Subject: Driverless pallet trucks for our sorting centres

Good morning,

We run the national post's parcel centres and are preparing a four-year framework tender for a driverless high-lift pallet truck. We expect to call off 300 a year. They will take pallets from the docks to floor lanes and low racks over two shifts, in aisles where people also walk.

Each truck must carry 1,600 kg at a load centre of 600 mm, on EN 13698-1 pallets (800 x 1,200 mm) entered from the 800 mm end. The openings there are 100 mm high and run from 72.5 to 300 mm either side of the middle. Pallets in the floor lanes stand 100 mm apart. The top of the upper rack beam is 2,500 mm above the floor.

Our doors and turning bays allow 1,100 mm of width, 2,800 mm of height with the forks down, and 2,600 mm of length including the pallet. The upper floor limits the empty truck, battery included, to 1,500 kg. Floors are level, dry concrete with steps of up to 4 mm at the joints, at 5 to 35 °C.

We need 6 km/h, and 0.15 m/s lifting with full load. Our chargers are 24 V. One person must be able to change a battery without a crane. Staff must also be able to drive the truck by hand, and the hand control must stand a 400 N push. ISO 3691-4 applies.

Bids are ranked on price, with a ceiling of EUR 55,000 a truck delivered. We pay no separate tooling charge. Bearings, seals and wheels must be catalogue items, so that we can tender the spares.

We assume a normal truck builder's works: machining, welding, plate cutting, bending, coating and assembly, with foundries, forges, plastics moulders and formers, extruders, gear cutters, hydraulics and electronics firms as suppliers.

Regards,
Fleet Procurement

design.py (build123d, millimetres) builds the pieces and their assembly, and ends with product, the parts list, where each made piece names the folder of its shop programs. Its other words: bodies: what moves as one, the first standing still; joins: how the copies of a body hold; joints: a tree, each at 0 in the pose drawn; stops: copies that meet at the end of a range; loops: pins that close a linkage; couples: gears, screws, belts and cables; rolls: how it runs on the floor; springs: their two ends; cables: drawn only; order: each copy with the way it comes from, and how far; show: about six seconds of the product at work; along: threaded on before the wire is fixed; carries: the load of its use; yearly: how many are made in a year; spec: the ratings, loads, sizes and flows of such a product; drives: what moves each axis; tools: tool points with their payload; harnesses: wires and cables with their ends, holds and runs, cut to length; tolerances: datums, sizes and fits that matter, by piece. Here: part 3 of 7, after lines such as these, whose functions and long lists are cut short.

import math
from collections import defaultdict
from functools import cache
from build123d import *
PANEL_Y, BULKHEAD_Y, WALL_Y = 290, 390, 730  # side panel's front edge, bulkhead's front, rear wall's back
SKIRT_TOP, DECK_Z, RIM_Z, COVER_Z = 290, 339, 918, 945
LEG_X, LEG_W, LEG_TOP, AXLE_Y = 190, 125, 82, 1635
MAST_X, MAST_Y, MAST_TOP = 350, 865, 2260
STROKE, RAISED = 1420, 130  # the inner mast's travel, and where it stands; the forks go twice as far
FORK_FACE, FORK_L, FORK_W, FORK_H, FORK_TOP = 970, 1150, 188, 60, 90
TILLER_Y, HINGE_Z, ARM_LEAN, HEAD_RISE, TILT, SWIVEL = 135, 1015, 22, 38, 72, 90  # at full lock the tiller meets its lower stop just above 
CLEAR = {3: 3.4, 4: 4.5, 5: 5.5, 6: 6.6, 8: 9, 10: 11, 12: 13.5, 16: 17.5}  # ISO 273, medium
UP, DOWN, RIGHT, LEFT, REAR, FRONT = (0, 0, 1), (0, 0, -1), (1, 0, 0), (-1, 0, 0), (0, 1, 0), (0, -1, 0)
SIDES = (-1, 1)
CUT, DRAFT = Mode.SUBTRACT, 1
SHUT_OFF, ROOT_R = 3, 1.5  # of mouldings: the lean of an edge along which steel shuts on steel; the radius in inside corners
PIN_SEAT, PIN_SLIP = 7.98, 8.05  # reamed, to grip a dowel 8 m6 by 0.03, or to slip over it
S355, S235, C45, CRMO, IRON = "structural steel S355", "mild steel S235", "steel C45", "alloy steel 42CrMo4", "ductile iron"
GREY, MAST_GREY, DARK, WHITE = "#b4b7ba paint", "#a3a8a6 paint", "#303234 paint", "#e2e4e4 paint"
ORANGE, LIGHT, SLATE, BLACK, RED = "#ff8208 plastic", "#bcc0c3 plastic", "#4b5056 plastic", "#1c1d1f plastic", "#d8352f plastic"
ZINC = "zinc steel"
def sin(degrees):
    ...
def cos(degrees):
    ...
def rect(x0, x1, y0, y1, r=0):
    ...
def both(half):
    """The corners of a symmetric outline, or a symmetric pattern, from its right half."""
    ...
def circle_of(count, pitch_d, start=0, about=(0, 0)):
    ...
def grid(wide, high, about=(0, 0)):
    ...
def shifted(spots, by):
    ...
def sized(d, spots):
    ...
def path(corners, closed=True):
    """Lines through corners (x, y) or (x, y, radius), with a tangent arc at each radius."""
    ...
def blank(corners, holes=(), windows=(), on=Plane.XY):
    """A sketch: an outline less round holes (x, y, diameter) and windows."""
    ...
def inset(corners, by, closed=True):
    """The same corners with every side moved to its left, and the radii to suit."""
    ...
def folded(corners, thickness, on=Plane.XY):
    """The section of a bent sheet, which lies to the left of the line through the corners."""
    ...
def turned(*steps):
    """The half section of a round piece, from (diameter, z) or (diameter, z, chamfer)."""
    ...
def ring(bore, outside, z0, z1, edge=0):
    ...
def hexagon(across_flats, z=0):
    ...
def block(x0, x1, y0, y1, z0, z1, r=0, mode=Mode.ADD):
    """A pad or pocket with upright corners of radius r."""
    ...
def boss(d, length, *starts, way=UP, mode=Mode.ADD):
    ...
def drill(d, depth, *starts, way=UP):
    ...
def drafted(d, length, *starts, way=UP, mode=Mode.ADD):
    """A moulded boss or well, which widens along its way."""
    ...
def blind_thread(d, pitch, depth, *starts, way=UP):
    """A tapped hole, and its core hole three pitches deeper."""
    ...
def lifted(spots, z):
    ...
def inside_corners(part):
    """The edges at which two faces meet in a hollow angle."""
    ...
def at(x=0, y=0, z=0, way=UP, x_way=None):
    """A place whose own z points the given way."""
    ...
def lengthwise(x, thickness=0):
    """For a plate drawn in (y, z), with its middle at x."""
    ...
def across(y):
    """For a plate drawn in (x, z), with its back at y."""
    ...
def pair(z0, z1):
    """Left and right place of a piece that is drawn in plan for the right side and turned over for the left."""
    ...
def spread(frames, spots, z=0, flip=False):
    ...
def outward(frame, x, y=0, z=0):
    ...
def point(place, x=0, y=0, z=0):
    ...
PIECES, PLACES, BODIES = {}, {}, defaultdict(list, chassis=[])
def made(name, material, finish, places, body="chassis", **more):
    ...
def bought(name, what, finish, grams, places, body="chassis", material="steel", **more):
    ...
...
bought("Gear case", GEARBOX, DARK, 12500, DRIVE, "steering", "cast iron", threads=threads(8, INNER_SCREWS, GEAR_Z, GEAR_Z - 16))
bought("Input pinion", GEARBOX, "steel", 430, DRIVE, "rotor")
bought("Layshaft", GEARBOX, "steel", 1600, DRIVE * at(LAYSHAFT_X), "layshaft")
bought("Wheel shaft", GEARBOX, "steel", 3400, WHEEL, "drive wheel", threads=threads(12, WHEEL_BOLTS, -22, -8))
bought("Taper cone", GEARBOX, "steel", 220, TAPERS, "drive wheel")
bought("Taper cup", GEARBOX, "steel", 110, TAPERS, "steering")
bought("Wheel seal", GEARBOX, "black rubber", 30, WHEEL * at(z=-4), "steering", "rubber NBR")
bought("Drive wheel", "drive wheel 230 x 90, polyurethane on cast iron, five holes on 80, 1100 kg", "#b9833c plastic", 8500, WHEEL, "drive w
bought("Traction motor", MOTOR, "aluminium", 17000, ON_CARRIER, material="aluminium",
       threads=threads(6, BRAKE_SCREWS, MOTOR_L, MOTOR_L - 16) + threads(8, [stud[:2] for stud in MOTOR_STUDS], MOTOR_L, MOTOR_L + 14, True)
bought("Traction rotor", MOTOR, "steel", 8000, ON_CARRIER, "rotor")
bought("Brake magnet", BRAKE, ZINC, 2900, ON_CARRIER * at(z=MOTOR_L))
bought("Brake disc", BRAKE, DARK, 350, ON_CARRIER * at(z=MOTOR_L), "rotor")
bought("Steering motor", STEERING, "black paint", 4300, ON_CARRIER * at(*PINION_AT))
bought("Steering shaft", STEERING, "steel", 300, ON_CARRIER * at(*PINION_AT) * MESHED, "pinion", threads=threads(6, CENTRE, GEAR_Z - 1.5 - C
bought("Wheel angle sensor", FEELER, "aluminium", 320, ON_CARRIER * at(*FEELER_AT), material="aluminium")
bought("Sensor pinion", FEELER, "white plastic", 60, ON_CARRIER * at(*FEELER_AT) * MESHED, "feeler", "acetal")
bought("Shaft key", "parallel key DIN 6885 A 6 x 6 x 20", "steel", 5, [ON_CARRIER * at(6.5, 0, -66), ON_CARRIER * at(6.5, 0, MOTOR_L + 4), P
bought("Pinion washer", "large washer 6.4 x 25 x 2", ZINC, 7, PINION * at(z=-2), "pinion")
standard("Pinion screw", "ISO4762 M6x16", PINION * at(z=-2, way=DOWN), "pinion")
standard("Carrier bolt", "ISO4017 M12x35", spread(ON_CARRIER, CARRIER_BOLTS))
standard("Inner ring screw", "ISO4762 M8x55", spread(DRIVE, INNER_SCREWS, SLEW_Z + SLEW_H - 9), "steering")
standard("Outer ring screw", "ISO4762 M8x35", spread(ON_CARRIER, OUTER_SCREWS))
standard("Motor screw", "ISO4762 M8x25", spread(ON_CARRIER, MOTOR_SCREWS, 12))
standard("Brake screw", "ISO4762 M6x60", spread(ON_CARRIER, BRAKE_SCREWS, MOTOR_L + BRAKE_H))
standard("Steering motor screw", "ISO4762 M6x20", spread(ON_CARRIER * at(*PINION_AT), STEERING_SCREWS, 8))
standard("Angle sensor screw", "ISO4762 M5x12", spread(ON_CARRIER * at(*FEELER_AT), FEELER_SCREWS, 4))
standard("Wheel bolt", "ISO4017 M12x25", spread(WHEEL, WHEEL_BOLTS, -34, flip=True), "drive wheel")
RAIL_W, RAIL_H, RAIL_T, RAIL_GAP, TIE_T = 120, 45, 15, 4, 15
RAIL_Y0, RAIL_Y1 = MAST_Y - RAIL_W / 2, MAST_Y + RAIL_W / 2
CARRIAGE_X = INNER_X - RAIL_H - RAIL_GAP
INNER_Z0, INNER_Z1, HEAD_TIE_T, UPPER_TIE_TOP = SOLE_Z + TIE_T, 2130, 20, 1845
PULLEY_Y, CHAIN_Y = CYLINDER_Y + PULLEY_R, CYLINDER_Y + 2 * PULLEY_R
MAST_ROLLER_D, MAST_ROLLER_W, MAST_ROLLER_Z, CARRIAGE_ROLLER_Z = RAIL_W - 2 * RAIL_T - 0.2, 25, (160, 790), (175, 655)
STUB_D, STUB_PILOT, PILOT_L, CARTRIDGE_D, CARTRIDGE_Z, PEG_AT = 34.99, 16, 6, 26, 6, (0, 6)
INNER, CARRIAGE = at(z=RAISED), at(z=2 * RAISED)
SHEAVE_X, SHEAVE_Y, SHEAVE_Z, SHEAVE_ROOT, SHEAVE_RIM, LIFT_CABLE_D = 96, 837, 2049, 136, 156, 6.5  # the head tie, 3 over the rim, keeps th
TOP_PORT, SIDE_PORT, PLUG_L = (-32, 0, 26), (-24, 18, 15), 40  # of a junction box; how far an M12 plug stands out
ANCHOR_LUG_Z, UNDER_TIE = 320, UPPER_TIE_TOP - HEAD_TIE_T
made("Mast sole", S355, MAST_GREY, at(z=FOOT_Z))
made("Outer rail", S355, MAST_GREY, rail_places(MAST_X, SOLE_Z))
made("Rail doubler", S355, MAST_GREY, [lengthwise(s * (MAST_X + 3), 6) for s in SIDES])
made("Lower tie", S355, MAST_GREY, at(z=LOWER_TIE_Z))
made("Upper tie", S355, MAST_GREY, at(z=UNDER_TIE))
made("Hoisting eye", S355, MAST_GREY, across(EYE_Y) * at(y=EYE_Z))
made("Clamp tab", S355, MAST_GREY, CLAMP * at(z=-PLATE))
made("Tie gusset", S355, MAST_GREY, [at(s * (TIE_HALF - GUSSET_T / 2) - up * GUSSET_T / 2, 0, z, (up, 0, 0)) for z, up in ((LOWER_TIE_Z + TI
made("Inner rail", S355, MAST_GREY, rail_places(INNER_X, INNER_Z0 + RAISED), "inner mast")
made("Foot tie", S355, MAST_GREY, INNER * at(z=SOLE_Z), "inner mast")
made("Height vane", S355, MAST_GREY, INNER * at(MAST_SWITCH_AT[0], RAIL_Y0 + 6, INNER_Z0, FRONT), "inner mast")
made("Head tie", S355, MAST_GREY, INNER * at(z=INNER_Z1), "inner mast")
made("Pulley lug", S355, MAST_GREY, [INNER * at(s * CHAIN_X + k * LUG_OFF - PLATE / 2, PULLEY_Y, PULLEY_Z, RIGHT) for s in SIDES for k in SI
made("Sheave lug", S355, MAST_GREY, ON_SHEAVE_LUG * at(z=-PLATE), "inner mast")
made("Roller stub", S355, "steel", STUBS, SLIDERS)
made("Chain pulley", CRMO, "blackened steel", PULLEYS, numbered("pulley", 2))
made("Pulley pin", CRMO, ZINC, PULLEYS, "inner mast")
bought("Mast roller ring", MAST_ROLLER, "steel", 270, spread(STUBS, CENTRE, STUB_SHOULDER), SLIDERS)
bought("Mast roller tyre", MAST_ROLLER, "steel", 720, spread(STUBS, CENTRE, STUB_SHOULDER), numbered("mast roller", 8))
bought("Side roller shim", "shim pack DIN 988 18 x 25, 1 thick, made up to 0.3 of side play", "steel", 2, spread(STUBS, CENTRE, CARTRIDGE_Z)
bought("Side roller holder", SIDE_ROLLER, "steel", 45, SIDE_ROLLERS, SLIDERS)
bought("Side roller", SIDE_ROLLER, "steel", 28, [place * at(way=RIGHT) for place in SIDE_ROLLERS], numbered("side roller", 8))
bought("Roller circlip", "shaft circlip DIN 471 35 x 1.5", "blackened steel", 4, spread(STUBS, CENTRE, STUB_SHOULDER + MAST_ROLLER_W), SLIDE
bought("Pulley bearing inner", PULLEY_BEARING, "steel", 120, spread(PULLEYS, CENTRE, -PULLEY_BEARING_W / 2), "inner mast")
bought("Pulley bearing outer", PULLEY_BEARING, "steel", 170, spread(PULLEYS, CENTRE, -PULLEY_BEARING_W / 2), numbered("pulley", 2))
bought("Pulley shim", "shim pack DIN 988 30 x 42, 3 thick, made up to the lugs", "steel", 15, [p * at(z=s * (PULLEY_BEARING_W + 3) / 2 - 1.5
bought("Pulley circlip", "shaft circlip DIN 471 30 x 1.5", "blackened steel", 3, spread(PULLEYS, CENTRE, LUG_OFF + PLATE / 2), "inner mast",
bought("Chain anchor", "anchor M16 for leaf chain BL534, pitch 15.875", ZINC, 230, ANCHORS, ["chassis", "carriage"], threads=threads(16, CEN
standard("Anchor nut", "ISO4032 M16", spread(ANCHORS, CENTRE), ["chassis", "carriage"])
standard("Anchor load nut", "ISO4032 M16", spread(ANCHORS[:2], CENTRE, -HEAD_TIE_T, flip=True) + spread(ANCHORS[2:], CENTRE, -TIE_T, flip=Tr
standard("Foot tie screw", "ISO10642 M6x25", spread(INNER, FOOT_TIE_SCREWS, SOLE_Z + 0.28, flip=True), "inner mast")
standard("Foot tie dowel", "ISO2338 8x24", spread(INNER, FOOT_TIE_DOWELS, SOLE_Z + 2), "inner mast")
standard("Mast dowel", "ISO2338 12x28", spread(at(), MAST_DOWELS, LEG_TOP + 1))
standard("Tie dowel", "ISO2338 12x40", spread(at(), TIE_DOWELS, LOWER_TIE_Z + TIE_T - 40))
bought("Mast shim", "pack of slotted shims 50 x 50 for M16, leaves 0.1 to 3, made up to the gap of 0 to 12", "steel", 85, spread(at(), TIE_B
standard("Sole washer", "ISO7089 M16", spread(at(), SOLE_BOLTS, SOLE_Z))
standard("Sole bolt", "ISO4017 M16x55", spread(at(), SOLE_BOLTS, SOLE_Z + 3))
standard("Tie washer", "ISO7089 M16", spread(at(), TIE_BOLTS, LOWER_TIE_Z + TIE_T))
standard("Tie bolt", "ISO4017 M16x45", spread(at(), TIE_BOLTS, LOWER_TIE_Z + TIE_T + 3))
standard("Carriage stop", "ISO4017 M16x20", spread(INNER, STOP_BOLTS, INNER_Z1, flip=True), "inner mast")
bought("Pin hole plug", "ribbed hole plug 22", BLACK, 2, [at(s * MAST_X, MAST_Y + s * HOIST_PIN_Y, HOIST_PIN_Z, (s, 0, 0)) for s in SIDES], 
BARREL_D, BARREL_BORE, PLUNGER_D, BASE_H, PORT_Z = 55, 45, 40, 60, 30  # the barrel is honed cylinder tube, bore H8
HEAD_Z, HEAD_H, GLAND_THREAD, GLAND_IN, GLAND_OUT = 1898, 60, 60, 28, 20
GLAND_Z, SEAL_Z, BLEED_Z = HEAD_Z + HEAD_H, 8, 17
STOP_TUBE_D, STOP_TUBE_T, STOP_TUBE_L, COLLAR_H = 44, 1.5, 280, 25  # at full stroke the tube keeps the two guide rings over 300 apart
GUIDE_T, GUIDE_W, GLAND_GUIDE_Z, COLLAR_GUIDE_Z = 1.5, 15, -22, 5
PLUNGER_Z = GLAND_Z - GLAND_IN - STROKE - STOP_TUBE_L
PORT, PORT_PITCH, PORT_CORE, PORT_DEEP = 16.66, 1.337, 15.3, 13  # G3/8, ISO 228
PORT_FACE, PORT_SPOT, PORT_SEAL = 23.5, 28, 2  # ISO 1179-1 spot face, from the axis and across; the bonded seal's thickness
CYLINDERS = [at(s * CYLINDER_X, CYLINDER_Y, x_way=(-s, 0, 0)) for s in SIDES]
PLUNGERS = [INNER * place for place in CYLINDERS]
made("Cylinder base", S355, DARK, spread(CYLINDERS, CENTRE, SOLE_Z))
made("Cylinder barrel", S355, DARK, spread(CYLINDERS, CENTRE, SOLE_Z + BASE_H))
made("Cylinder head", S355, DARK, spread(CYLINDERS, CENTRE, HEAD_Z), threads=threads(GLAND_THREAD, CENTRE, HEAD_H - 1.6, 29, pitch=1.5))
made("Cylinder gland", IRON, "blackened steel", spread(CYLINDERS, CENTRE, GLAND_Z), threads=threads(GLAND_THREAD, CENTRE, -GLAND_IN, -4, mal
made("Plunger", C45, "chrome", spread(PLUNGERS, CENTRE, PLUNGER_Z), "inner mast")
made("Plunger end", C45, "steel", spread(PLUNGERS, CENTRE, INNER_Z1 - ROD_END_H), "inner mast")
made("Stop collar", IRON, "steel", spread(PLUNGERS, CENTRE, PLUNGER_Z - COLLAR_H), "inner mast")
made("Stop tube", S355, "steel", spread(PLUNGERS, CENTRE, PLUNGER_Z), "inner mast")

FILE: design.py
bought("Collar guide ring", "split guide ring 42 x 45 x 15, fabric and resin", SLATE, 4, spread(PLACES["Stop collar"], CENTRE, COLLAR_GUIDE_Z), "inner mast", "phenolic laminate", flexible=True)
bought("Gland guide ring", "split guide ring 40 x 43 x 15, fabric and resin", SLATE, 4, spread(CYLINDERS, CENTRE, GLAND_Z + GLAND_GUIDE_Z), material="phenolic laminate", flexible=True)
bought("Bleed screw", "bleed screw M6 with cone seat", ZINC, 5, [c * at(36, 0, HEAD_Z + BLEED_Z, RIGHT) for c in CYLINDERS], threads=threads(6, CENTRE, 0, -6.5, True))
bought("Rod seal", "hydraulic rod seal 40 x 50 x 7, polyurethane u-cup, 400 bar", "blue rubber", 6, spread(CYLINDERS, CENTRE, GLAND_Z + SEAL_Z, flip=True), material="rubber")
bought("Rod wiper", "rod wiper 40 x 50 x 7, metal cased, NBR", "black rubber", 10, spread(CYLINDERS, CENTRE, GLAND_Z + GLAND_OUT - 7), material="rubber NBR")
bought("Gland seal", "profile sealing ring 60 x 64 x 2, NBR", "black rubber", 1, spread(CYLINDERS, CENTRE, GLAND_Z - 1.8), material="rubber NBR")
PORTS, TEE = [c * at(PORT_FACE, 0, SOLE_Z + PORT_Z, RIGHT) for c in CYLINDERS], at(TEE_AT[0], WALL_Y, TEE_AT[1], REAR, LEFT)
bought("Port seal", "bonded seal G3/8, 17.3 x 23.8 x 2, steel with an NBR lip", ZINC, 3, PORTS)
bought("Burst valve", "hose-burst valve G3/8, 350 bar", ZINC, 80, spread(PORTS, CENTRE, PORT_SEAL), threads=threads(PORT, CENTRE, 0, -13, True, PORT_PITCH) + threads(PORT, CENTRE, 22, 34, True, PORT_PITCH))
bought("Hose elbow", "swaged hose end DN8, 90 degrees, swivel nut G3/8 with 60 degree cone, 350 bar", ZINC, 95, spread(PORTS, CENTRE, PORT_SEAL + 34), threads=threads(PORT, CENTRE, -10, 0, pitch=PORT_PITCH))
bought("Tee block", "hydraulic tee manifold with three sealed G3/8 cone adaptors, 350 bar", ZINC, 1300, TEE)
standard("Tee screw", "ISO4762 M6x60", spread(TEE, TEE_SCREWS, 48))
bought("Hose clamp", "split hose clamp DIN 3015-1, 14 mm, with spacer and cover plate", BLACK, 60, list(HOSE_CLAMPS.values()), material="PP")
standard("Hose clamp screw", "ISO4762 M6x55", spread(PLACES["Hose clamp"], HOSE_CLAMP_SCREWS, HOSE_CLAMP_H))
standard("Cylinder screw", "ISO4762 M10x25", spread(CYLINDERS, CENTRE, FOOT_Z, flip=True))
standard("Collar screw", "ISO4762 M12x45", spread(PLUNGERS, CENTRE, PLUNGER_Z - COLLAR_H, flip=True), "inner mast")
standard("Plunger bolt", "ISO4017 M12x60", spread(PLUNGERS, CENTRE, INNER_Z1 + HEAD_TIE_T), "inner mast")

# ---------------------------------------------------------------- carriage and forks
FACE_T, FACE_HALF, FACE_TOP, FORK_T, FORK_R = 20, 330, 660, 6, 20
FACE_Y, FORK_LOW, TONGUE = FORK_FACE - 2 * FACE_T, FORK_TOP - FORK_H, 200
BAR_X = FORK_W / 2 - FORK_T - FACE_T  # the forks pass the legs by 5.5 a side
TENON, TIP_H, TIP_LAP = (14, 32), 36, 35  # a bar's tenon, from its underside; the tip's height; how far the bars run on beside the shoe
MORTISE = [(BAR_X, FORK_LOW), (BAR_X, FORK_LOW + TENON[0]), (BAR_X + FACE_T + 0.3, FORK_LOW + TENON[0]), (BAR_X + FACE_T + 0.3, FORK_LOW + TENON[1] + 0.3), (BAR_X, FORK_LOW + TENON[1] + 0.3), (BAR_X, FORK_TOP)]
OVER_LEG = shifted(both(MORTISE)[::-1], (LEG_X, 0))
TIP_LINE = both([(FORK_W / 2, FORK_L - TONGUE), (FORK_W / 2, FORK_L - TONGUE + TIP_LAP + 10, FORK_R), (40, FORK_L, FORK_R)])
BACKREST_BOLTS = both([(60, 600), (150, 600)])
CARRIAGE_VANE_T, CARRIAGE_LOW = 4, 160  # the carriage switch sees its vane over so much of the forks' lift
CAMERA_AT, SWITCH_AT, SWITCH_LEAD, CARRIAGE_BOX_AT = (0, 170), (0, 70), (56, 226), (SHEAVE_X - SIDE_PORT[0], 315)  # the switch faces the pallet's middle block
TENSIONER_AT, TENSIONER_SCREWS = (SHEAVE_X, 530), grid(0, 104)
TIP_SENSOR_Y, CONDUIT_L = FORK_L - 35, 940


def make_carriage_plate():
    edge = both([*OVER_LEG, (FACE_HALF, FORK_LOW, 10), (FACE_HALF, 420, 40), (CARRIAGE_X + 10, FACE_TOP, 20)])
    windows = [rect(-84, 84, 360, 570, 30), *[rect(s * 128, s * 190, 360, 570, 30) for s in SIDES], rect(-48, 48, CAMERA_AT[1] - 14, CAMERA_AT[1] + 14, 10)]
    holes = sized(5, grid(130, 0, CAMERA_AT) + grid(44, 0, SWITCH_AT) + grid(0, 52, CARRIAGE_BOX_AT) + shifted(TENSIONER_SCREWS, TENSIONER_AT)) + [(*SWITCH_LEAD, 20)] + sized(CLEAR[10], BACKREST_BOLTS)
    with BuildPart() as plate:
        extrude(blank(edge, holes + sized(9, both([(LEAD_X, LEAD_Z)])), windows), FACE_T)
    return plate.part


def make_fork_heel():
    """Doubles the carriage plate where the fork's moment enters it; welded all round and in its slot."""
    edge = [(74, FORK_LOW), *OVER_LEG, (FACE_HALF - 10, FORK_LOW), (FACE_HALF - 10, 200, 30), (285, 340, 20), (190, 340, 20), (74, 180, 30)]
    with BuildPart() as heel:
        extrude(blank(edge, [(LEAD_X, LEAD_Z, 9)], [rect(205, 235, 200, 280, 12)]), FACE_T)
    return heel.part


def make_roller_plate():
    top = INNER_Z1 - STROKE - 16  # the cylinders end their stroke 6 before it would meet the carriage stop
    edge = [(MAST_Y - 40, INNER_Z0 + 4, 10), (FACE_Y, INNER_Z0 + 4), (FACE_Y, FACE_TOP - 10), (FACE_Y - 13, top), (MAST_Y - 26, top, 6), (MAST_Y - 26, 560), (MAST_Y - 40, 420)]
    with BuildPart() as plate:
        extrude(blank(edge, [(MAST_Y, z, STUB_PILOT) for z in CARRIAGE_ROLLER_Z]), FACE_T)
    return plate.part


def make_anchor_lug():
    with BuildPart() as lug:
        extrude(blank([(CHAIN_X - 24, CHAIN_Y - 26, 14), (CARRIAGE_X - FACE_T, CHAIN_Y - 26), (CARRIAGE_X - FACE_T, FACE_Y), (CHAIN_X - 24, FACE_Y)], [(CHAIN_X, CHAIN_Y, CLEAR[16])]), TIE_T)
    return lug.part


def make_carriage_vane():
    """The carriage switch sees it for as long as carriage or pallet can hide the rear scanner."""
    x, z = CARRIAGE_SWITCH_AT
    with BuildPart() as vane:
        extrude(folded([(x - 31, FACE_Y), (x - 31, RAIL_Y0, 2 * CARRIAGE_VANE_T), (x + 25, RAIL_Y0)], CARRIAGE_VANE_T, Plane.XY.offset(z - CARRIAGE_LOW)), CARRIAGE_LOW + 20)
    return vane.part


def make_fork():
    """Top and sides from one blank. The top runs on through heel and carriage plate and is welded to both; the load rollers stand in its window when it is down."""
    half, flat, end = FORK_W / 2, FORK_W / 2 - FORK_R - 4, FORK_L - TONGUE
    middle = AXLE_Y - FORK_FACE
    with BuildPart() as fork:
        extrude(folded([(half, -FORK_H), (half, 0, FORK_R), (-half, 0, FORK_R), (-half, -FORK_H)], FORK_T, Plane.XZ), end, REAR)
        extrude(blank([(end - 120, -FORK_H), (end, -FORK_H), (end, -TIP_H - 8)], on=Plane.YZ), half, both=True, mode=CUT)
        extrude(blank(both([(flat, end), (flat, end + FORK_T), (half, end + FORK_T), *TIP_LINE[1:3]])), -FORK_T)
        block(0.3 - BAR_X, BAR_X - 0.3, 6 - 2 * FACE_T, 0, -FORK_T, 0)
        block(-42, 42, middle - 90, middle + 90, -FORK_T, 0, 8, CUT)
        drill(4, FORK_T, *grid(0, 24, (0, TIP_SENSOR_Y)), way=DOWN)
    return fork.part


def make_fork_bar():
    """Its shoulder bears on the heel, its tenon goes through heel and carriage plate, and its nose laps the tip shoe."""
    end, top, tail = FORK_L - TONGUE + TIP_LAP, FORK_H - FORK_R, 6 - 2 * FACE_T
    with BuildPart() as bar:
        extrude(blank([(0, 0), (600, 0), (end, FORK_H - TIP_H), (end, top), (0, top), (0, TENON[1]), (tail, TENON[1]), (tail, TENON[0]), (0, TENON[0])]), FACE_T)
    return bar.part


def make_fork_conduit():
    with BuildPart() as conduit:
        revolve(ring(8, 10, 0, CONDUIT_L))
    return conduit.part


def make_tip_shoe():
    """Carries the fork's sides on to its nose without a step, and so leads it into a pallet."""
    with BuildPart() as shoe:
        extrude(folded(TIP_LINE, FORK_T), FORK_T - TIP_H)
        drill(11, FORK_T, (0, FORK_L, -12), way=FRONT)
    return shoe.part


def make_backrest():
    """Lies on the load side of the carriage plate, flush with the fork heels, and bears on that plate's upper edge."""
    bars = [(-205, -168), (-140, -14), (14, 140), (168, 205)]
    windows = [rect(x0, x1, z0, z1, 10) for x0, x1 in bars[1:3] for z0, z1 in ((690, 840), (866, 1005))]
    windows += [rect(-122, 122, 1040, 1082, 10), *[[(s * 162, 1040, 6), (s * 212, 1040, 6), (s * 196, 1080, 10), (s * 162, 1080, 6)] for s in SIDES]]
    with BuildPart() as rest:
        extrude(blank(both([(172, 575, 10), (172, 1005, 14), (230, 1015, 8), (230, 1100, 50)]), sized(10, BACKREST_BOLTS), windows), FACE_T)
    return rest.part


FORKS = [CARRIAGE * at(x, FORK_FACE, FORK_TOP) for x in LEGS]
BEHIND_FACE = CARRIAGE * across(FACE_Y)
made("Carriage plate", S355, DARK, CARRIAGE * across(FACE_Y + FACE_T), "carriage")
made("Fork heel", S355, DARK, [CARRIAGE * at(y=FACE_Y + FACE_T, way=REAR, x_way=LEFT), CARRIAGE * across(FORK_FACE)], "carriage")
made("Roller plate", S355, DARK, [CARRIAGE * lengthwise(s * (CARRIAGE_X - FACE_T / 2), FACE_T) for s in SIDES], "carriage")
made("Anchor lug", S355, DARK, [CARRIAGE * place for place in pair(ANCHOR_LUG_Z - TIE_T, ANCHOR_LUG_Z)], "carriage")
made("Carriage vane", S235, DARK, CARRIAGE, "carriage")
made("Fork", S355, DARK, FORKS, "carriage")
made("Fork bar", S355, DARK, [fork * at(s * (BAR_X + FACE_T / 2) - FACE_T / 2, 0, -FORK_H, RIGHT) for fork in FORKS for s in SIDES], "carriage")
made("Fork conduit", S235, DARK, [CARRIAGE * at(s * LEAD_X, FORK_FACE, LEAD_Z, REAR) for s in SIDES], "carriage")
made("Tip shoe", S355, DARK, spread(FORKS, CENTRE, -FORK_T), "carriage")
made("Backrest", S355, GREY, CARRIAGE * across(FORK_FACE), "carriage")
standard("Backrest bolt", "ISO4017 M10x35", spread(BEHIND_FACE, BACKREST_BOLTS), "carriage")


def make_pallet():
    """EN 13698-1; z = 0 is where the forks bear."""
    with BuildPart() as pallet:
        for x, wide in ((-350, 100), (0, 145), (350, 100)):
            block(x - wide / 2, x + wide / 2, 0, 1200, -100, -78)
            for y in (0, 527.5, 1055):
                block(x - wide / 2, x + wide / 2, y, y + 145, -78, 0)
        for y in (0, 527.5, 1055):
            block(-400, 400, y, y + 145, 0, 22)
        for x, wide in ((-327.5, 145), (-164, 100), (0, 145), (164, 100), (327.5, 145)):
            block(x - wide / 2, x + wide / 2, 0, 1200, 22, 44)
    return pallet.part


def make_carton():
    with BuildPart() as carton:
        block(-394, 394, 6, 1194, 0, 794, 20)
        block(-382, 382, 18, 1182, 12, 794, 8, CUT)
    return carton.part


def make_carton_lid():
    with BuildPart() as lid:
        block(-400, 400, 0, 1200, -84, 6, 26)
        block(-394.5, 394.5, 5.5, 1194.5, -84, 0, 20, CUT)
    return lid.part


LOAD = CARRIAGE * at(0, FORK_FACE + 2, FORK_TOP)
bought("Pallet", "Euro pallet EN 13698-1, 800 x 1200", "pine", 24000, LOAD, "carriage", "pine", prop=True)
bought("Carton", "pallet carton 800 x 1200 x 800", "#d6ac80 paint", 14000, LOAD * at(z=44), "carriage", "card", prop=True)
bought("Carton lid", "carton lid 800 x 1200", "#d6ac80 paint", 2400, LOAD * at(z=44 + 794), "carriage", "card", prop=True)

# ---------------------------------------------------------------- tiller
TILLER = at(0, TILLER_Y, HINGE_Z)
ARM = TILLER * Rot(-ARM_LEAN, 0, 0)
ARM_L, ARM_W, ARM_T, ARM_FRONT, ARM_BACK = 205, 56, 4, -26, 22
HEAD_LOW, HEAD_HIGH, HEAD_WALL = 26, 34, 3
HEAD_SKEW = HEAD_RISE - ARM_LEAN
HEAD = ARM * at(z=ARM_L) * Rot(-HEAD_SKEW, 0, 0) * Rot(0, 0, 180) * at(z=HEAD_LOW)
HOUSING_H, HOUSING_SCREWS, YOKE_Z, LUG_X, STOP_R = 52, circle_of(4, 62, 45), -45, ARM_W / 2 + 1.3, 26
SECTOR_T, SECTOR_SCREWS = 15, [(31 * sin(a), 31 * cos(a)) for a in (-26, 0, 26)]
VANE_R, VANE_X, VANE_T, SWITCH_LEAN, DRIVING = 46, 12.5, 4, 13, (15, TILT - 15)  # the truck drives by hand only between these tilts
SWITCH_W, SWITCH_SPACER, SWITCH_END, SWITCH_INSERTS = 8, 8, 74, [(0, 58), (0, 69)]

TILT_SWITCH_SCREWS = [(r * sin(SWITCH_LEAN), r * cos(SWITCH_LEAN)) for _, r in SWITCH_INSERTS]
HEAD_PLATE_T, CORE_T = 6, 10
STRUT_FOOT, STRUT_TOP = (-24, -4), (12, 146)  # in the yoke; in the arm
TURRET_SCREW, TILLER_SENSOR_SCREWS = (0, -30), grid(0, 96)
TURRET_R, TURRET_FOOT, SEAM = 56, COVER_Z + 1.5 - HINGE_Z, 0.2
TURRET_BELL = [(TURRET_R + 12, TURRET_FOOT - 2), (TURRET_R + 11, TURRET_FOOT + 14, 20), (TURRET_R, -22, 60)]
MOUTH_X, MOUTH_EDGE = ARM_W / 2 + 1.5, 0.8


def make_bridge():
    holes = sized(CLEAR[8], BRIDGE_BOLTS) + sized(CLEAR[6], COVER_SCREWS + shifted(HOUSING_SCREWS, (0, TILLER_Y))) + sized(5, both(POCKET_SCREWS) + CATCH_SCREWS + shifted(TILLER_SENSOR_SCREWS, (0, TILLER_Y)))
    holes += [(0, TILLER_Y, 42), *sized(50, [DISPLAY_AT, KEY_AT, STOP_AT])]
    with BuildPart() as bridge:
        extrude(blank(both([(60, 72, 20), (120, 130, 20), (296, 130, 10), (296, 205, 10), (BAY - 1, 205), (BAY - 1, 326, 6), (300, 326), (270, 302)]), holes), BRIDGE_T)
    return bridge.part


def make_spindle_housing():
    seat = 46.98  # 47 N7, for 6005 bearings
    with BuildPart() as housing:
        revolve(turned((seat, 0, 0.5), (76, 0, 1), (76, HOUSING_H, 1), (seat, HOUSING_H, 0.5), (seat, HOUSING_H - 12), (42, HOUSING_H - 12), (42, 12), (seat, 12)))
        blind_thread(6, 1, 14, *HOUSING_SCREWS)
        blind_thread(6, 1, 13, *lifted(SECTOR_SCREWS, HOUSING_H), way=DOWN)
    return housing.part


def sector(holes=()):
    """Two of them meet at either end of the swivel."""
    half = (180 - SWIVEL) / 2
    return blank(both([(0, 18 / cos(half), 16), (18 * sin(half), 18 * cos(half)), (38 * sin(half), 38 * cos(half)), (0, 38 / cos(half), 36)]), holes)


def make_swivel_stop():
    with BuildPart() as stop:
        extrude(sector(sized(CLEAR[6], SECTOR_SCREWS)), SECTOR_T)
    return stop.part


def make_swivel_dog():
    with BuildPart() as dog:
        extrude(sector(), SECTOR_T)
    return dog.part


def make_spindle():
    top = HINGE_Z + YOKE_Z - BRIDGE_Z
    with BuildPart() as spindle:
        revolve(turned((14, -30), (24.99, -30, 1), (24.99, -1.3), (23.9, -1.3), (23.9, 0), (25.01, 0), (25.01, HOUSING_H), (31, HOUSING_H), (31, top - PLATE), (23.9, top - PLATE), (23.9, top), (14, top, 1)))
    return spindle.part


def make_spindle_sleeve():
    """Stands between the bearings' inner rings, so that the press's force passes no ball."""
    with BuildPart() as sleeve:
        revolve(ring(25.3, 31, 12, HOUSING_H - 12, 0.3))
    return sleeve.part


def make_yoke_base():
    with BuildPart() as base:
        extrude(blank(rect(-42, 42, -40, 40, 22), [(0, 0, 24.2)]), PLATE)
    return base.part


def make_yoke_lug():
    """The head of the arm's stop screw runs in the curved slot."""
    with BuildPart() as lug:
        extrude(blank(both([(26, YOKE_Z), (37, -12, 30), (37, 37, 37)]), [(0, 0, 12), (*STRUT_FOOT, 9), (*TURRET_SCREW, 5)]), PLATE)
        with BuildSketch():
            SlotArc(CenterArc((0, 0), STOP_R, 90 - ARM_LEAN + 0.6, TILT - 1.2, mode=Mode.PRIVATE), 13.6)
        extrude(amount=PLATE, mode=CUT)
    return lug.part


def make_strut_lug():
    y, z = STRUT_FOOT
    with BuildPart() as lug:
        extrude(blank([(y - 11, YOKE_Z), (y + 9, YOKE_Z), (y + 8, z + 8, 7), (y - 8, z + 8, 7)], [(y, z, PIN_SEAT)]), 4)
    return lug.part


def make_tilt_vane():
    """A tilt switch sees its rim in the driving zone, and loses it in both braking zones."""
    first, last = (90 - ARM_LEAN - SWITCH_LEAN + tilt for tilt in DRIVING)
    middle, reach = (first + last) / 2, VANE_R / cos((last - first) / 2)
    rim = [(VANE_R * cos(first), VANE_R * sin(first)), (reach * cos(middle), reach * sin(middle), VANE_R - 1), (VANE_R * cos(last), VANE_R * sin(last))]
    with BuildPart() as vane:
        extrude(blank([(8, YOKE_Z), (26, YOKE_Z), (14, 12), *rim, (-14, -4)], [(0, 0, 12)]), VANE_T)
    return vane.part


def head_seat(below, lean):
    return Plane((0, 0, ARM_L), z_dir=(sin(lean) / cos(lean), sin(HEAD_SKEW), cos(HEAD_SKEW))).offset(-below)


def make_tiller_arm():
    half = ARM_W / 2

    def top(y):
        return ARM_L - HEAD_PLATE_T / cos(HEAD_SKEW) - y * sin(HEAD_SKEW) / cos(HEAD_SKEW)

    knee = ARM_FRONT + 2 * ARM_T + 2
    side = [(ARM_FRONT - 1, VANE_R - 2), (knee, VANE_R - 2), (knee, -16, 14), (ARM_BACK, -16, 20), (ARM_BACK, top(ARM_BACK)), (knee, top(knee)), (ARM_FRONT - 1, top(knee))]
    holes = [(0, 0, 8.2), (0, STOP_R, 8.4), (*STRUT_TOP, PIN_SEAT), *sized(4, SHROUD_SCREWS), *sized(CLEAR[3], TILT_SWITCH_SCREWS)]
    with BuildPart() as arm:
        extrude(folded([(-half, ARM_BACK), (-half, ARM_FRONT, 2 * ARM_T), (half, ARM_FRONT, 2 * ARM_T), (half, ARM_BACK)], ARM_T, Plane.XY.offset(-20)), ARM_L + 40)
        extrude(blank(side, holes, on=Plane.YZ), ARM_W, both=True, mode=Mode.INTERSECT)
    return arm.part


def make_arm_doubler():
    """Ends over three sensing ranges short of the tilt switches' faces."""
    edge = [(-14, -13, 11), (20, -13, 16), (20, 36, 12), (-14, 36, 10)]
    with BuildPart() as doubler:
        extrude(blank(edge, [(0, 0, 8), (0, STOP_R, 8)]), PLATE)
    return doubler.part


# Shoulder screw ISO 7379
PIVOT_D = 10  # shoulder diameter, h8
PIVOT_L = 10  # shoulder length, +0.25 / 0
PIVOT_M = 8  # thread, major diameter
PIVOT_PITCH = 1.25  # thread pitch
PIVOT_B = 13  # thread length below the shoulder, neck included
PIVOT_NECK = 6.25  # neck diameter between thread and shoulder
PIVOT_NECKW = 2.8  # neck length, without thread
PIVOT_RELIEF = 2  # grinding relief under the head, where the shoulder doesn't guide
PIVOT_HEAD = 16  # head diameter
PIVOT_K = 7  # head height
PIVOT_HEX = 5  # hexagon socket, across flats
PIVOT_SOCKET = 4.2  # socket depth


def make_pivot_screw():
    down = (Align.CENTER, Align.CENTER, Align.MAX)
    with BuildPart() as screw:
        with Locations((0, 0, PIVOT_L + PIVOT_K)):
            Cylinder(PIVOT_HEAD / 2, PIVOT_K, align=down)
        chamfer(screw.edges().group_by(Axis.Z)[-1], 0.04 * PIVOT_HEAD)
        with BuildSketch(Plane.XY.offset(PIVOT_L + PIVOT_K)):
            RegularPolygon(PIVOT_HEX / 2, 6, major_radius=False)
        extrude(amount=-PIVOT_SOCKET, mode=Mode.SUBTRACT)
        with Locations((0, 0, PIVOT_L)):
            Cylinder(0.47 * PIVOT_D, PIVOT_RELIEF, align=down)
        with Locations((0, 0, PIVOT_L - PIVOT_RELIEF)):
            Cylinder(PIVOT_D / 2, PIVOT_L - PIVOT_RELIEF, align=down)  # the ground shoulder
        chamfer(screw.edges().group_by(Axis.Z)[0], 0.03 * PIVOT_D)
        Cylinder(PIVOT_NECK / 2, PIVOT_NECKW, align=down)
        with Locations((0, 0, -PIVOT_NECKW)):
            Cylinder(PIVOT_M / 2, PIVOT_B - PIVOT_NECKW, align=down)  # the thread, at its major diameter
        chamfer(screw.edges().group_by(Axis.Z)[0], 0.6 * PIVOT_PITCH)
    return screw.part


# Flanged bush ISO 3547
BUSH_BORE = 10  # shaft diameter
BUSH_OD = 12  # housing bore
BUSH_L = 9  # length in all, flange included
BUSH_FLANGE = 18  # flange diameter
BUSH_WALL = 1.0  # wall and flange thickness
BUSH_CH = 0.6  # length of the 20 degree lead-in outside


def make_pivot_bush():
    lead = BUSH_CH * math.tan(math.radians(20))
    with BuildPart() as bush:
        with Locations((0, 0, BUSH_WALL - BUSH_L)):
            Cylinder(BUSH_OD / 2, BUSH_L, align=(Align.CENTER, Align.CENTER, Align.MIN))
        chamfer(bush.edges().filter_by(GeomType.CIRCLE).sort_by(Axis.Z)[0], BUSH_CH, lead, reference=bush.faces().filter_by(GeomType.CYLINDER)[0])
        Cylinder(BUSH_FLANGE / 2, BUSH_WALL, align=(Align.CENTER, Align.CENTER, Align.MIN))
        Cylinder(BUSH_BORE / 2, 3 * BUSH_L, mode=Mode.SUBTRACT)
        fillet(bush.edges().filter_by(GeomType.CIRCLE).group_by(Axis.Z)[-1].sort_by(SortBy.RADIUS)[0], 0.9 * BUSH_WALL)  # the bend
        with Locations((0, -BUSH_FLANGE / 2, 0)):
            Box(0.1 + 0.008 * BUSH_OD, BUSH_FLANGE, 3 * BUSH_L, mode=Mode.SUBTRACT)  # the joint
    return bush.part


def strut_eye():
    extrude(blank(rect(-8, 8, -8, 22, 7.9), [(0, 0, 8.1)], on=Plane.YZ), 5, both=True)


def make_strut_tube():
    with BuildPart() as tube:
        revolve(turned((0, 20), (18, 20, 2), (18, 102, 1), (8.1, 102), (8.1, 26), (0, 26)))
        strut_eye()
    return tube.part


def make_strut_rod():
    with BuildPart() as rod:
        boss(8, 76, (0, 0, 14))
        strut_eye()
    return rod.part


@cache
def turret_body(wall):
    radius, seat, bell = TURRET_R - wall, LUG_X + PLATE, [(r - wall, *rest) for r, *rest in TURRET_BELL]
    with BuildPart() as body:
        revolve(blank([(0, bell[0][1]), *bell, (radius, radius, radius - 0.1), (0, radius)], on=Plane.XZ.rotated((0, 0, 180))))
        split(bisect_by=Plane.YZ.offset(SEAM))
        split(bisect_by=Plane((0, 0, TURRET_FOOT - wall / 3), z_dir=(-sin(DRAFT), 0, cos(DRAFT))))
        drafted(10 + 1.5 * wall, 30, (seat + 3 - wall, *TURRET_SCREW), way=RIGHT, mode=CUT)
    return body.part


def make_right_turret():
    mouth = [(0, 0), (70, 14), (70, 70), (-70, 70), (-70, -9)]  # the arm swings here, and leaves a finger 25 as it springs back
    with BuildPart() as turret:
        add(turret_body(0))
        add(turret_body(3), mode=CUT)
        loft([blank(mouth, on=Plane.YZ), blank(inset(mouth, 0.6), on=Plane.YZ.offset(MOUTH_X))], mode=CUT)
        rim = turret.faces().filter_by(Plane.YZ).filter_by_position(Axis.X, MOUTH_X - 1, MOUTH_X + 1).edges()
        chamfer([edge for edge in rim if (edge @ 0.5).length > TURRET_R - 1], MOUTH_EDGE)
        drill(CLEAR[5], 3, (LUG_X + PLATE, *TURRET_SCREW), way=RIGHT)
    return turret.part


def make_left_turret():
    with BuildPart() as turret:
        mirror(make_right_turret(), Plane.YZ)
    return turret.part


SHROUD_ROWS = [(25, 42, 31, 16), (110, 45, 33, 18), (230, 52, 41, 24)]  # height, half width, half depth, corner
SHROUD_RECESS = [(0, 64.5), (21, 66, 6), (27, 180, 8), (0, 182)]  # the long dark recess


@cache
def shroud_body(wall):
    middle = (ARM_FRONT + ARM_BACK) / 2
    with BuildPart() as body:
        loft([blank(inset([(-5, middle - y - 1), (x, middle - y, r), (x, middle + y, r), (-5, middle + y + 1)], wall), on=Plane.XY.offset(z)) for z, x, y, r in SHROUD_ROWS])
        split(bisect_by=Plane.YZ.offset(SEAM))
        split(bisect_by=Plane((0, 0, 29 - wall), z_dir=(-sin(DRAFT), 0, cos(DRAFT))))
        split(bisect_by=head_seat(0.3 - wall, SHUT_OFF), keep=Keep.BOTTOM)
        with BuildPart(mode=CUT) as wells:
            drafted(10 + 1.5 * wall, 30, *[(ARM_W / 2 + 3 - wall, *spot) for spot in SHROUD_SCREWS], way=RIGHT)
            fillet(wells.edges().group_by(Axis.X)[0], WELL_R)
    return body.part


def shroud_openings():
    """The room for the turret, and the recess."""
    radius = TURRET_R + 3
    with BuildPart() as openings:
        revolve(blank([(0, 0), (radius, 0), (radius, -radius * (1 - sin(SHUT_OFF)) / cos(SHUT_OFF), radius - 0.1), (0, -radius / cos(SHUT_OFF))], on=Plane.XZ), Axis.X)
        extrude(blank(SHROUD_RECESS, on=Plane.XZ.offset(20)), 60, FRONT)
    return openings.part


def make_right_shroud():
    with BuildPart() as shroud:
        add(shroud_body(0))
        add(shroud_body(3), mode=CUT)
        add(shroud_openings(), mode=CUT)
        fillet(inside_corners(shroud.part), ROOT_R)
        drill(CLEAR[4], 3, *[(ARM_W / 2, *spot) for spot in SHROUD_SCREWS], way=RIGHT)
    return shroud.part


def make_left_shroud():
    with BuildPart() as shroud:
        mirror(make_right_shroud(), Plane.YZ)
    return shroud.part


def make_head_plate():
    with BuildPart() as plate:
        extrude(blank(rect(0.5 - ARM_W / 2, ARM_W / 2 - 0.5, -26, 28, 5), [*sized(6, HEAD_SCREWS), (*HEAD_WAY, HEAD_WAY_D)]), HEAD_PLATE_T)
    return plate.part


def make_head_grommet():
    """Lines the cables' way through core, shell and plate."""
    length = CORE_T + HEAD_WALL + HEAD_PLATE_T + 1
    with BuildPart() as grommet:
        revolve(turned((HEAD_WAY_D - 3, -length), (HEAD_WAY_D, -length, 0.5), (HEAD_WAY_D, 0), (HEAD_WAY_D + 4, 0), (HEAD_WAY_D + 4, 1.5), (HEAD_WAY_D - 3, 1.5, 1)))
    return grommet.part


def make_head_core():
    """Carries the hands' force from the grip to the arm, so that the shells carry none."""
    holes = [*sized(CLEAR[6], HEAD_SCREWS), *sized(3.9, SPINE_SCREWS), (*HEAD_WAY, HEAD_WAY_D)]
    with BuildPart() as core:
        extrude(blank(both([(26, -26, 6), (26, 60), (22, 288, 4)]), holes), CORE_T)
    return core.part


SHROUD_SCREWS, WELL_R = [(0, 88), (0, 165)], 1.2  # the radius at a well's floor leaves the screw's head its flat
HEAD_SCREWS, HEAD_WAY, HEAD_WAY_D = grid(32, 32), (0, 0), 17
HEAD_PLAN = both([(54, -52, 40), (56, 52, 50), (172, 98, 30), (158, 158, 30), (46, 222, 40), (40, 336, 22)])
GRIP_D, GRIP_LINE = 26, [(-138, 118), (-236, 241, 64), (0, 280, 300), (236, 241, 64), (138, 118)]
SHELL_SCREWS = both([(34, 62), (112, 128), (43, 196)])
THROTTLE_AT, THROTTLE_SCREWS, TILLER_BOARD_AT = (0, 310, 0), grid(24, 0, (0, 310)), (0, 130)
TILLER_BOARD_SCREWS, SPINE_SCREWS = grid(100, 50), [(0, 185), (0, 228)]
HEAD_BUTTONS = [(-62, 160), (62, 160), (0, 205)]  # lower, lift, horn
FLOOR_Z, SHELL_SEAT, BOARD_LIFT = HEAD_WALL - HEAD_LOW, 17, CORE_T + 5


@cache
def head_body(depth, wall):
    """One half of the winged head, swelling from the parting to its flat."""
    reach = depth - math.copysign(wall, depth)
    with BuildPart() as body:
        loft([blank(inset(HEAD_PLAN, wall + (16 - wall / 2) * (1 - cos(a))), on=Plane.XY.offset(reach * sin(a) / sin(75))) for a in (0, 25, 50, 75)])
    return body.part


@cache
def grip_body(d):
    with BuildPart() as body:
        with BuildSketch(Plane(GRIP_PATH @ 0, z_dir=GRIP_PATH % 0, x_dir=UP)):
            Circle(d / 2)
        sweep(path=GRIP_PATH)
    return body.part


def make_tiller_grip():
    with BuildPart() as grip:
        add(grip_body(GRIP_D))
        add(grip_body(GRIP_D - 2 * GRIP_WALL), mode=CUT)
        drill(5, 40, *lifted(GRIP_PEGS, -20))
    return grip.part


GRIP_WALL, GRIP_PATH = 2, path(GRIP_LINE, closed=False)
GRIP_HOLES = [10, GRIP_PATH.length - 10]  # along the tube
GRIP_PEGS = [tuple(GRIP_PATH @ (run / GRIP_PATH.length))[:2] for run in GRIP_HOLES]


def head_openings():
    add(grip_body(GRIP_D + 0.2), mode=CUT)
    drill(11, 120, (-60, *THROTTLE_AT[1:]), way=RIGHT)
    drill(15, 30, (0, 322, THROTTLE_AT[2]), way=REAR)


def screw_wells():
    with BuildPart() as wells:
        drafted(7.5, HEAD_LOW + SHELL_SEAT, *lifted(SHELL_SCREWS, SHELL_SEAT - HEAD_WALL), way=DOWN)
    return wells.part


def make_lower_shell():
    posts = lifted(shifted(TILLER_BOARD_SCREWS, TILLER_BOARD_AT), FLOOR_Z + BOARD_LIFT)
    with BuildPart() as shell:
        add(head_body(-HEAD_LOW, 0))
        add(head_body(-HEAD_LOW, HEAD_WALL), mode=CUT)
        drafted(11.5, HEAD_LOW + SHELL_SEAT - 1, *lifted(SHELL_SCREWS, SHELL_SEAT), way=DOWN)
        add(screw_wells(), mode=CUT)
        drafted(6.5, BOARD_LIFT + 1, *posts, way=DOWN)
        head_openings()
        drafted(4.4, 18, *lifted(GRIP_PEGS, -6), way=DOWN)
        drill(3.9, HEAD_WALL, *lifted(SHELL_SCREWS, SHELL_SEAT), *lifted(SPINE_SCREWS, FLOOR_Z), way=DOWN)
        drafted(1.9, BOARD_LIFT, *[(x, y, FLOOR_Z) for x, y, _ in posts], mode=CUT)
        drill(CLEAR[6], HEAD_WALL, *lifted(HEAD_SCREWS, -HEAD_LOW))
        drill(CLEAR[4], HEAD_WALL, *lifted(THROTTLE_SCREWS, -HEAD_LOW))
        drill(HEAD_WAY_D, HEAD_WALL, (*HEAD_WAY, -HEAD_LOW))
    return shell.part


def make_upper_shell():
    with BuildPart() as shell:
        add(head_body(HEAD_HIGH, 0))
        add(head_body(HEAD_HIGH, HEAD_WALL), mode=CUT)
        split(bisect_by=Plane.XY.offset(SEAM))
        drafted(7, HEAD_HIGH - SHELL_SEAT - 1, *lifted(SHELL_SCREWS, SHELL_SEAT))
        fillet(inside_corners(shell.part), ROOT_R)
        head_openings()
        drafted(2.5, 16, *lifted(SHELL_SCREWS, HEAD_HIGH - 2.5), way=DOWN, mode=CUT)
        drill(16.2, HEAD_HIGH, *HEAD_BUTTONS)
    return shell.part


def cushion(plan, high, swell, wall):
    """A cap that swells from its rim to a flat top."""
    with BuildPart() as body:
        loft([blank(inset(plan, wall + swell * (1 - cos(a)) + 2 * sin(a)), on=Plane.XY.offset((high - wall) * sin(a) / sin(75))) for a in (0, 25, 50, 75)])
    return body.part


def tiller_spine_body(wall):
    return cushion(both([(24, 96, 20), (34, 200, 200), (28, 326, 16)]), 19, 10, wall)


def make_tiller_spine():
    with BuildPart() as spine:
        add(tiller_spine_body(0))
        add(tiller_spine_body(3), mode=CUT)
        drafted(7, 17, *SPINE_SCREWS)
        drafted(2.4, 16, *lifted(SPINE_SCREWS, 16), way=DOWN, mode=CUT)
    return spine.part


def make_throttle_case():
    with BuildPart() as case:
        block(-19, 19, -12, 9, FLOOR_Z - THROTTLE_AT[2], 12, 3)
        drill(8.1, 40, (-20, 0, 0), way=RIGHT)
        boss(14, 14, (0, 8, 0), way=REAR)
        drill(8.1, 16, (0, 6, 0), way=REAR)
        drill(4, 10, *lifted(grid(24, 0), FLOOR_Z - THROTTLE_AT[2]))
    return case.part


def make_throttle_shaft():
    with BuildPart() as shaft:
        boss(8, 143, (0, 0, -71.5))
        drill(4, 8, (0, 0, -71.5), (0, 0, 63.5))
        for z in (-71.5, 43.5):
            block(-5, 5, 3, 5, z, z + 28, mode=CUT)  # flats for the thumbwheels
    return shaft.part


def thumbwheel_body(wall):
    paddle = [(-22, -7, 8), (0, -21, 14), (22, -7, 8), (22, 7, 8), (0, 21, 14), (-22, 7, 8)]
    with BuildPart() as body:
        loft([blank(inset(paddle, wall)), blank(inset(paddle, wall + 4), on=Plane.XY.offset(30 - wall))])
        fillet(body.edges().group_by(Axis.Z)[-1], 3.5 - wall)
    return body.part


def make_thumbwheel():
    with BuildPart() as wheel:
        add(thumbwheel_body(0))
        add(thumbwheel_body(2.5), mode=CUT)
        drafted(12, 28, (0, 0))
        with BuildSketch():
            Circle(4.28)
            with Locations((0, 5.28)):
                Rectangle(10, 4, mode=CUT)
        extrude(amount=27.5, taper=0.5, mode=CUT)
        drill(CLEAR[4], 30, (0, 0))
    return wheel.part


def belly_button_body(wall):
    return cushion(rect(-35, 35, -39, 31, 24), 44, 18, wall)


BUTTON_SEAT = 8.1, 16  # drilled, and bonded on the 8 mm plunger


def belly_button_moulding():
    with BuildPart() as button:
        add(belly_button_body(0))
        add(belly_button_body(3), mode=CUT)
        drafted(11.5, 36, (0, 0, 6))
        revolve(turned((0, 6), (7.3, 6), (6.5, 41), (0, 41)), mode=CUT)
        fillet(inside_corners(button.part), ROOT_R)
    return button.part


def make_belly_button():
    with BuildPart() as button:
        add(belly_button_moulding())
        drill(*BUTTON_SEAT, (0, 0, 6))
    return button.part


def make_head_button():
    with BuildPart() as button:
        revolve(turned((0, -16), (16, -16), (16, 0), (24, 0), (24, 3, 1), (18, 3), (18, 6, 1.5), (0, 6)))
    return button.part


def make_panel_nut(d):
    with BuildPart() as nut:
        extrude(hexagon(d + 5), 4)
        Hole(d / 2)
    return nut.part


def make_tiller_board():
    with BuildPart() as board:
        extrude(blank(rect(-55, 55, -30, 30), sized(3.2, TILLER_BOARD_SCREWS)), 1.6)
    return board.part


def make_tiller_sensor():
    with BuildPart() as sensor:
        block(-13, 13, -56, 56, 0, 12, 6)
        boss(60, 16, (0, 0, 10))
        drill(40.1, 26, (0, 0))
        drill(CLEAR[5], 12, *TILLER_SENSOR_SCREWS)
        block(28, 38, -8, 8, 10, 26)
    return sensor.part


def make_tilt_switch():
    """Drawn from the hinge outward; its face passes the vane at 1.2, and plastic spacers hold it off the arm's steel."""
    with BuildPart() as switch:
        block(-SWITCH_W / 2, SWITCH_W / 2, VANE_R + 1.2, SWITCH_END, 0, SWITCH_W, 1)
        drill(3, SWITCH_W, *SWITCH_INSERTS)
    return switch.part


STRUT_ENDS = [Vector(point(ARM, 0, *STRUT_TOP)), Vector(point(TILLER, 0, *STRUT_FOOT))]
STRUT_WAY = (STRUT_ENDS[1] - STRUT_ENDS[0]).normalized()
STRUT = "gas spring with eyes 8/18, stroke 40, length 165, 600 N"
THROTTLE = "tiller throttle with centring spring and Hall sensor, 5 V, and sprung reversing switch with 2 NC positive-opening contacts"
TILLER_SENSOR = "hollow-shaft angle sensor, bore 25, two channels, 5 V"
ON_BRIDGE, UNDER_BRIDGE = at(0, TILLER_Y, BRIDGE_Z), at(0, TILLER_Y, BRIDGE_Z - BRIDGE_T, DOWN)


made("Bridge", S355, DARK, at(z=BRIDGE_Z - BRIDGE_T))
standard("Bridge screw", "ISO4762 M8x20", spread(at(), BRIDGE_BOLTS, BRIDGE_Z))
made("Spindle housing", "aluminium 6061-T6", "aluminium", ON_BRIDGE)
standard("Housing screw", "ISO4762 M6x20", spread(UNDER_BRIDGE, HOUSING_SCREWS))
made("Swivel stop", S355, ZINC, ON_BRIDGE * at(z=HOUSING_H))
standard("Swivel stop screw", "ISO7380 M6x25", spread(ON_BRIDGE, SECTOR_SCREWS, HOUSING_H + SECTOR_T))
standard("Spindle bearing outer", "BEARING 6005", [ON_BRIDGE, ON_BRIDGE * at(z=HOUSING_H - 12)])
standard("Spindle bearing inner", "BEARING 6005", [ON_BRIDGE, ON_BRIDGE * at(z=HOUSING_H - 12)], "yoke")
made("Spindle sleeve", "free-cutting steel 11SMnPb30", "blackened steel", ON_BRIDGE, "yoke")
bought("Spindle circlip", "shaft circlip DIN 471 25 x 1.2", "blackened steel", 2, ON_BRIDGE * at(z=-1.2), "yoke", "spring steel", flexible=True)
bought("Tiller sensor", TILLER_SENSOR, BLACK, 70, UNDER_BRIDGE, material="PA6")
bought("Tiller sensor rotor", TILLER_SENSOR, "steel", 30, UNDER_BRIDGE * at(z=8), "yoke", "PA6")
standard("Tiller sensor screw", "ISO4762 M5x20", spread(UNDER_BRIDGE, TILLER_SENSOR_SCREWS, 12))
made("Spindle", S355, ZINC, ON_BRIDGE, "yoke")
made("Yoke base", S355, ZINC, TILLER * at(z=YOKE_Z - PLATE), "yoke")
made("Yoke lug", S355, ZINC, [TILLER * lengthwise(s * (LUG_X + PLATE / 2), PLATE) for s in SIDES], "yoke")
made("Strut lug", S355, ZINC, [TILLER * lengthwise(s * 7.5, 4) for s in SIDES], "yoke")
made("Swivel dog", S355, ZINC, TILLER * at(z=YOKE_Z - PLATE - SECTOR_T, x_way=LEFT), "yoke")
made("Tilt vane", S355, ZINC, [TILLER * lengthwise(s * VANE_X, VANE_T) for s in SIDES], "yoke")
standard("Strut foot pin", "ISO2338 8x20", TILLER * at(-10, *STRUT_FOOT, RIGHT), "yoke")
bought("Pivot bush", "flanged composite bush 10 x 12 x 9, flange 18", "bronze", 3, spread(outward(TILLER, LUG_X), CENTRE, flip=True), "yoke", "bronze")
made("Right turret", "PC-ABS", LIGHT, TILLER, "yoke")
made("Left turret", "PC-ABS", LIGHT, TILLER, "yoke")
standard("Turret screw", "ISO4762 M5x10", outward(TILLER, LUG_X + PLATE + 3, *TURRET_SCREW), "yoke")
made("Tiller arm", S235, DARK, ARM, "tiller")
made("Arm doubler", S355, DARK, [ARM * lengthwise(s * (ARM_W / 2 - ARM_T - PLATE / 2), PLATE) for s in SIDES], "tiller")
made("Head plate", S355, DARK, HEAD * at(z=-HEAD_LOW - HEAD_PLATE_T), "tiller")
bought("Head grommet", "flanged rubber sleeve grommet 14 x 17 x 20", "black rubber", 2, HEAD * at(*HEAD_WAY, FLOOR_Z + CORE_T), "tiller", "rubber")
bought("Pivot screw", "shoulder screw 10 x 10, M8, ISO 7379, 12.9", "blackened steel", 20.4, outward(ARM, ARM_W / 2), "tiller", threads=threads(PIVOT_M, CENTRE, -PIVOT_NECKW, -PIVOT_B, male=True))
standard("Tilt stop screw", "ISO4762 M8x12", outward(ARM, ARM_W / 2, 0, STOP_R), "tiller")
bought("Strut top pin", "hardened dowel pin 8 m6 x 55, steel, ISO 8734", "steel", 22, ARM * at(-27.5, *STRUT_TOP, RIGHT), "tiller")
bought("Strut spacer", "spacer sleeve 8.2 x 12 x 18", "aluminium", 3, outward(ARM, ARM_W / 2 - ARM_T - 18, *STRUT_TOP), "tiller", "aluminium")
bought("Strut tube", STRUT, "black paint", 90, at(*STRUT_ENDS[0], tuple(STRUT_WAY)), "strut tube")
bought("Strut rod", STRUT, "chrome", 50, at(*STRUT_ENDS[1], tuple(-STRUT_WAY)), "strut rod")
TILT_SWITCHES = [ARM * at(s * (ARM_W / 2 - ARM_T - SWITCH_SPACER), way=(-s, 0, 0), x_way=(0, -s * cos(SWITCH_LEAN), s * sin(SWITCH_LEAN))) for s in SIDES]
bought("Tilt switch", "inductive proximity switch 8 x 8, flush, range 2.5 mm, PNP NO, 10 to 30 V, two M3 inserts", "yellow plastic", 8, TILT_SWITCHES, "tiller", "PBT", threads=threads(3, SWITCH_INSERTS, 0, SWITCH_W))
bought("Switch spacer", "spacer sleeve 3.2 x 7 x 8, PA6-GF30", BLACK, 0.3, spread(TILT_SWITCHES, SWITCH_INSERTS, -SWITCH_SPACER), "tiller", "PA6-GF30")
standard("Tilt switch screw", "ISO4762 M3x20", spread(TILT_SWITCHES, SWITCH_INSERTS, -SWITCH_SPACER - ARM_T, flip=True), "tiller")
made("Right shroud", "PC-ABS", LIGHT, ARM, "tiller")
made("Left shroud", "PC-ABS", LIGHT, ARM, "tiller")
standard("Shroud screw", "ISO4762 M4x8", [place for spot in SHROUD_SCREWS for place in outward(ARM, ARM_W / 2 + 3, *spot)], "tiller")
made("Lower shell", "PC-ABS", LIGHT, HEAD, "tiller")
made("Upper shell", "PC-ABS", LIGHT, HEAD, "tiller")
made("Head core", S355, "black paint", HEAD * at(z=FLOOR_Z), "tiller")
made("Tiller grip", S235, "black paint", HEAD, "tiller")
made("Tiller spine", "PC-ABS", BLACK, HEAD * at(z=-HEAD_LOW, way=DOWN, x_way=LEFT), "tiller")
TILLER_BOARD = HEAD * at(*TILLER_BOARD_AT, FLOOR_Z + BOARD_LIFT)
made("Tiller board", "FR4", "green plastic", TILLER_BOARD, "tiller")
standard("Tiller board screw", "TAPPING 2.9x9.5", spread(TILLER_BOARD, TILLER_BOARD_SCREWS, 1.6), "tiller")
standard("Head screw", "ISO7380 M6x20", spread(HEAD, HEAD_SCREWS, FLOOR_Z + CORE_T), "tiller")
standard("Shell screw", "TAPPING 3.5x16", spread(HEAD, SHELL_SCREWS, SHELL_SEAT - HEAD_WALL, flip=True), "tiller")
standard("Spine screw", "TAPPING 3.5x22", spread(HEAD, SPINE_SCREWS, FLOOR_Z + CORE_T), "tiller")
bought("Throttle case", THROTTLE, BLACK, 45, HEAD * at(*THROTTLE_AT), "tiller", "PA6", threads=threads(4, grid(24, 0), FLOOR_Z - THROTTLE_AT[2], FLOOR_Z - THROTTLE_AT[2] + 10))
bought("Throttle shaft", THROTTLE, "steel", 50, HEAD * at(*THROTTLE_AT, RIGHT), "thumbwheels", threads=threads(4, CENTRE, -71.5, -63.5) + threads(4, CENTRE, 71.5, 63.5))
bought("Reversing plunger", THROTTLE, "steel", 12, HEAD * at(0, THROTTLE_AT[1] + 10, THROTTLE_AT[2], REAR), "belly button")
standard("Throttle screw", "ISO7380 M4x10", spread(HEAD, THROTTLE_SCREWS, -HEAD_LOW, flip=True), "tiller")
made("Thumbwheel", "PC-ABS", "#dfe1e2 plastic", outward(HEAD, 44, *THROTTLE_AT[1:]), "thumbwheels")

standard("Thumbwheel screw", "ISO7380 M4x8", spread(PLACES["Thumbwheel"], CENTRE, 30), "thumbwheels", finish=ZINC)
made("Belly button", "PC-ABS", RED, HEAD * at(0, 341, THROTTLE_AT[2], REAR), "belly button")
bought("Head button", "sealed push button 16 mm, 1 NO, 24 V 0.5 A, with leads", SLATE, 8, spread(HEAD, HEAD_BUTTONS, HEAD_HIGH), "tiller", "PA6", threads=threads(16, CENTRE, 0, -12, True, 1))
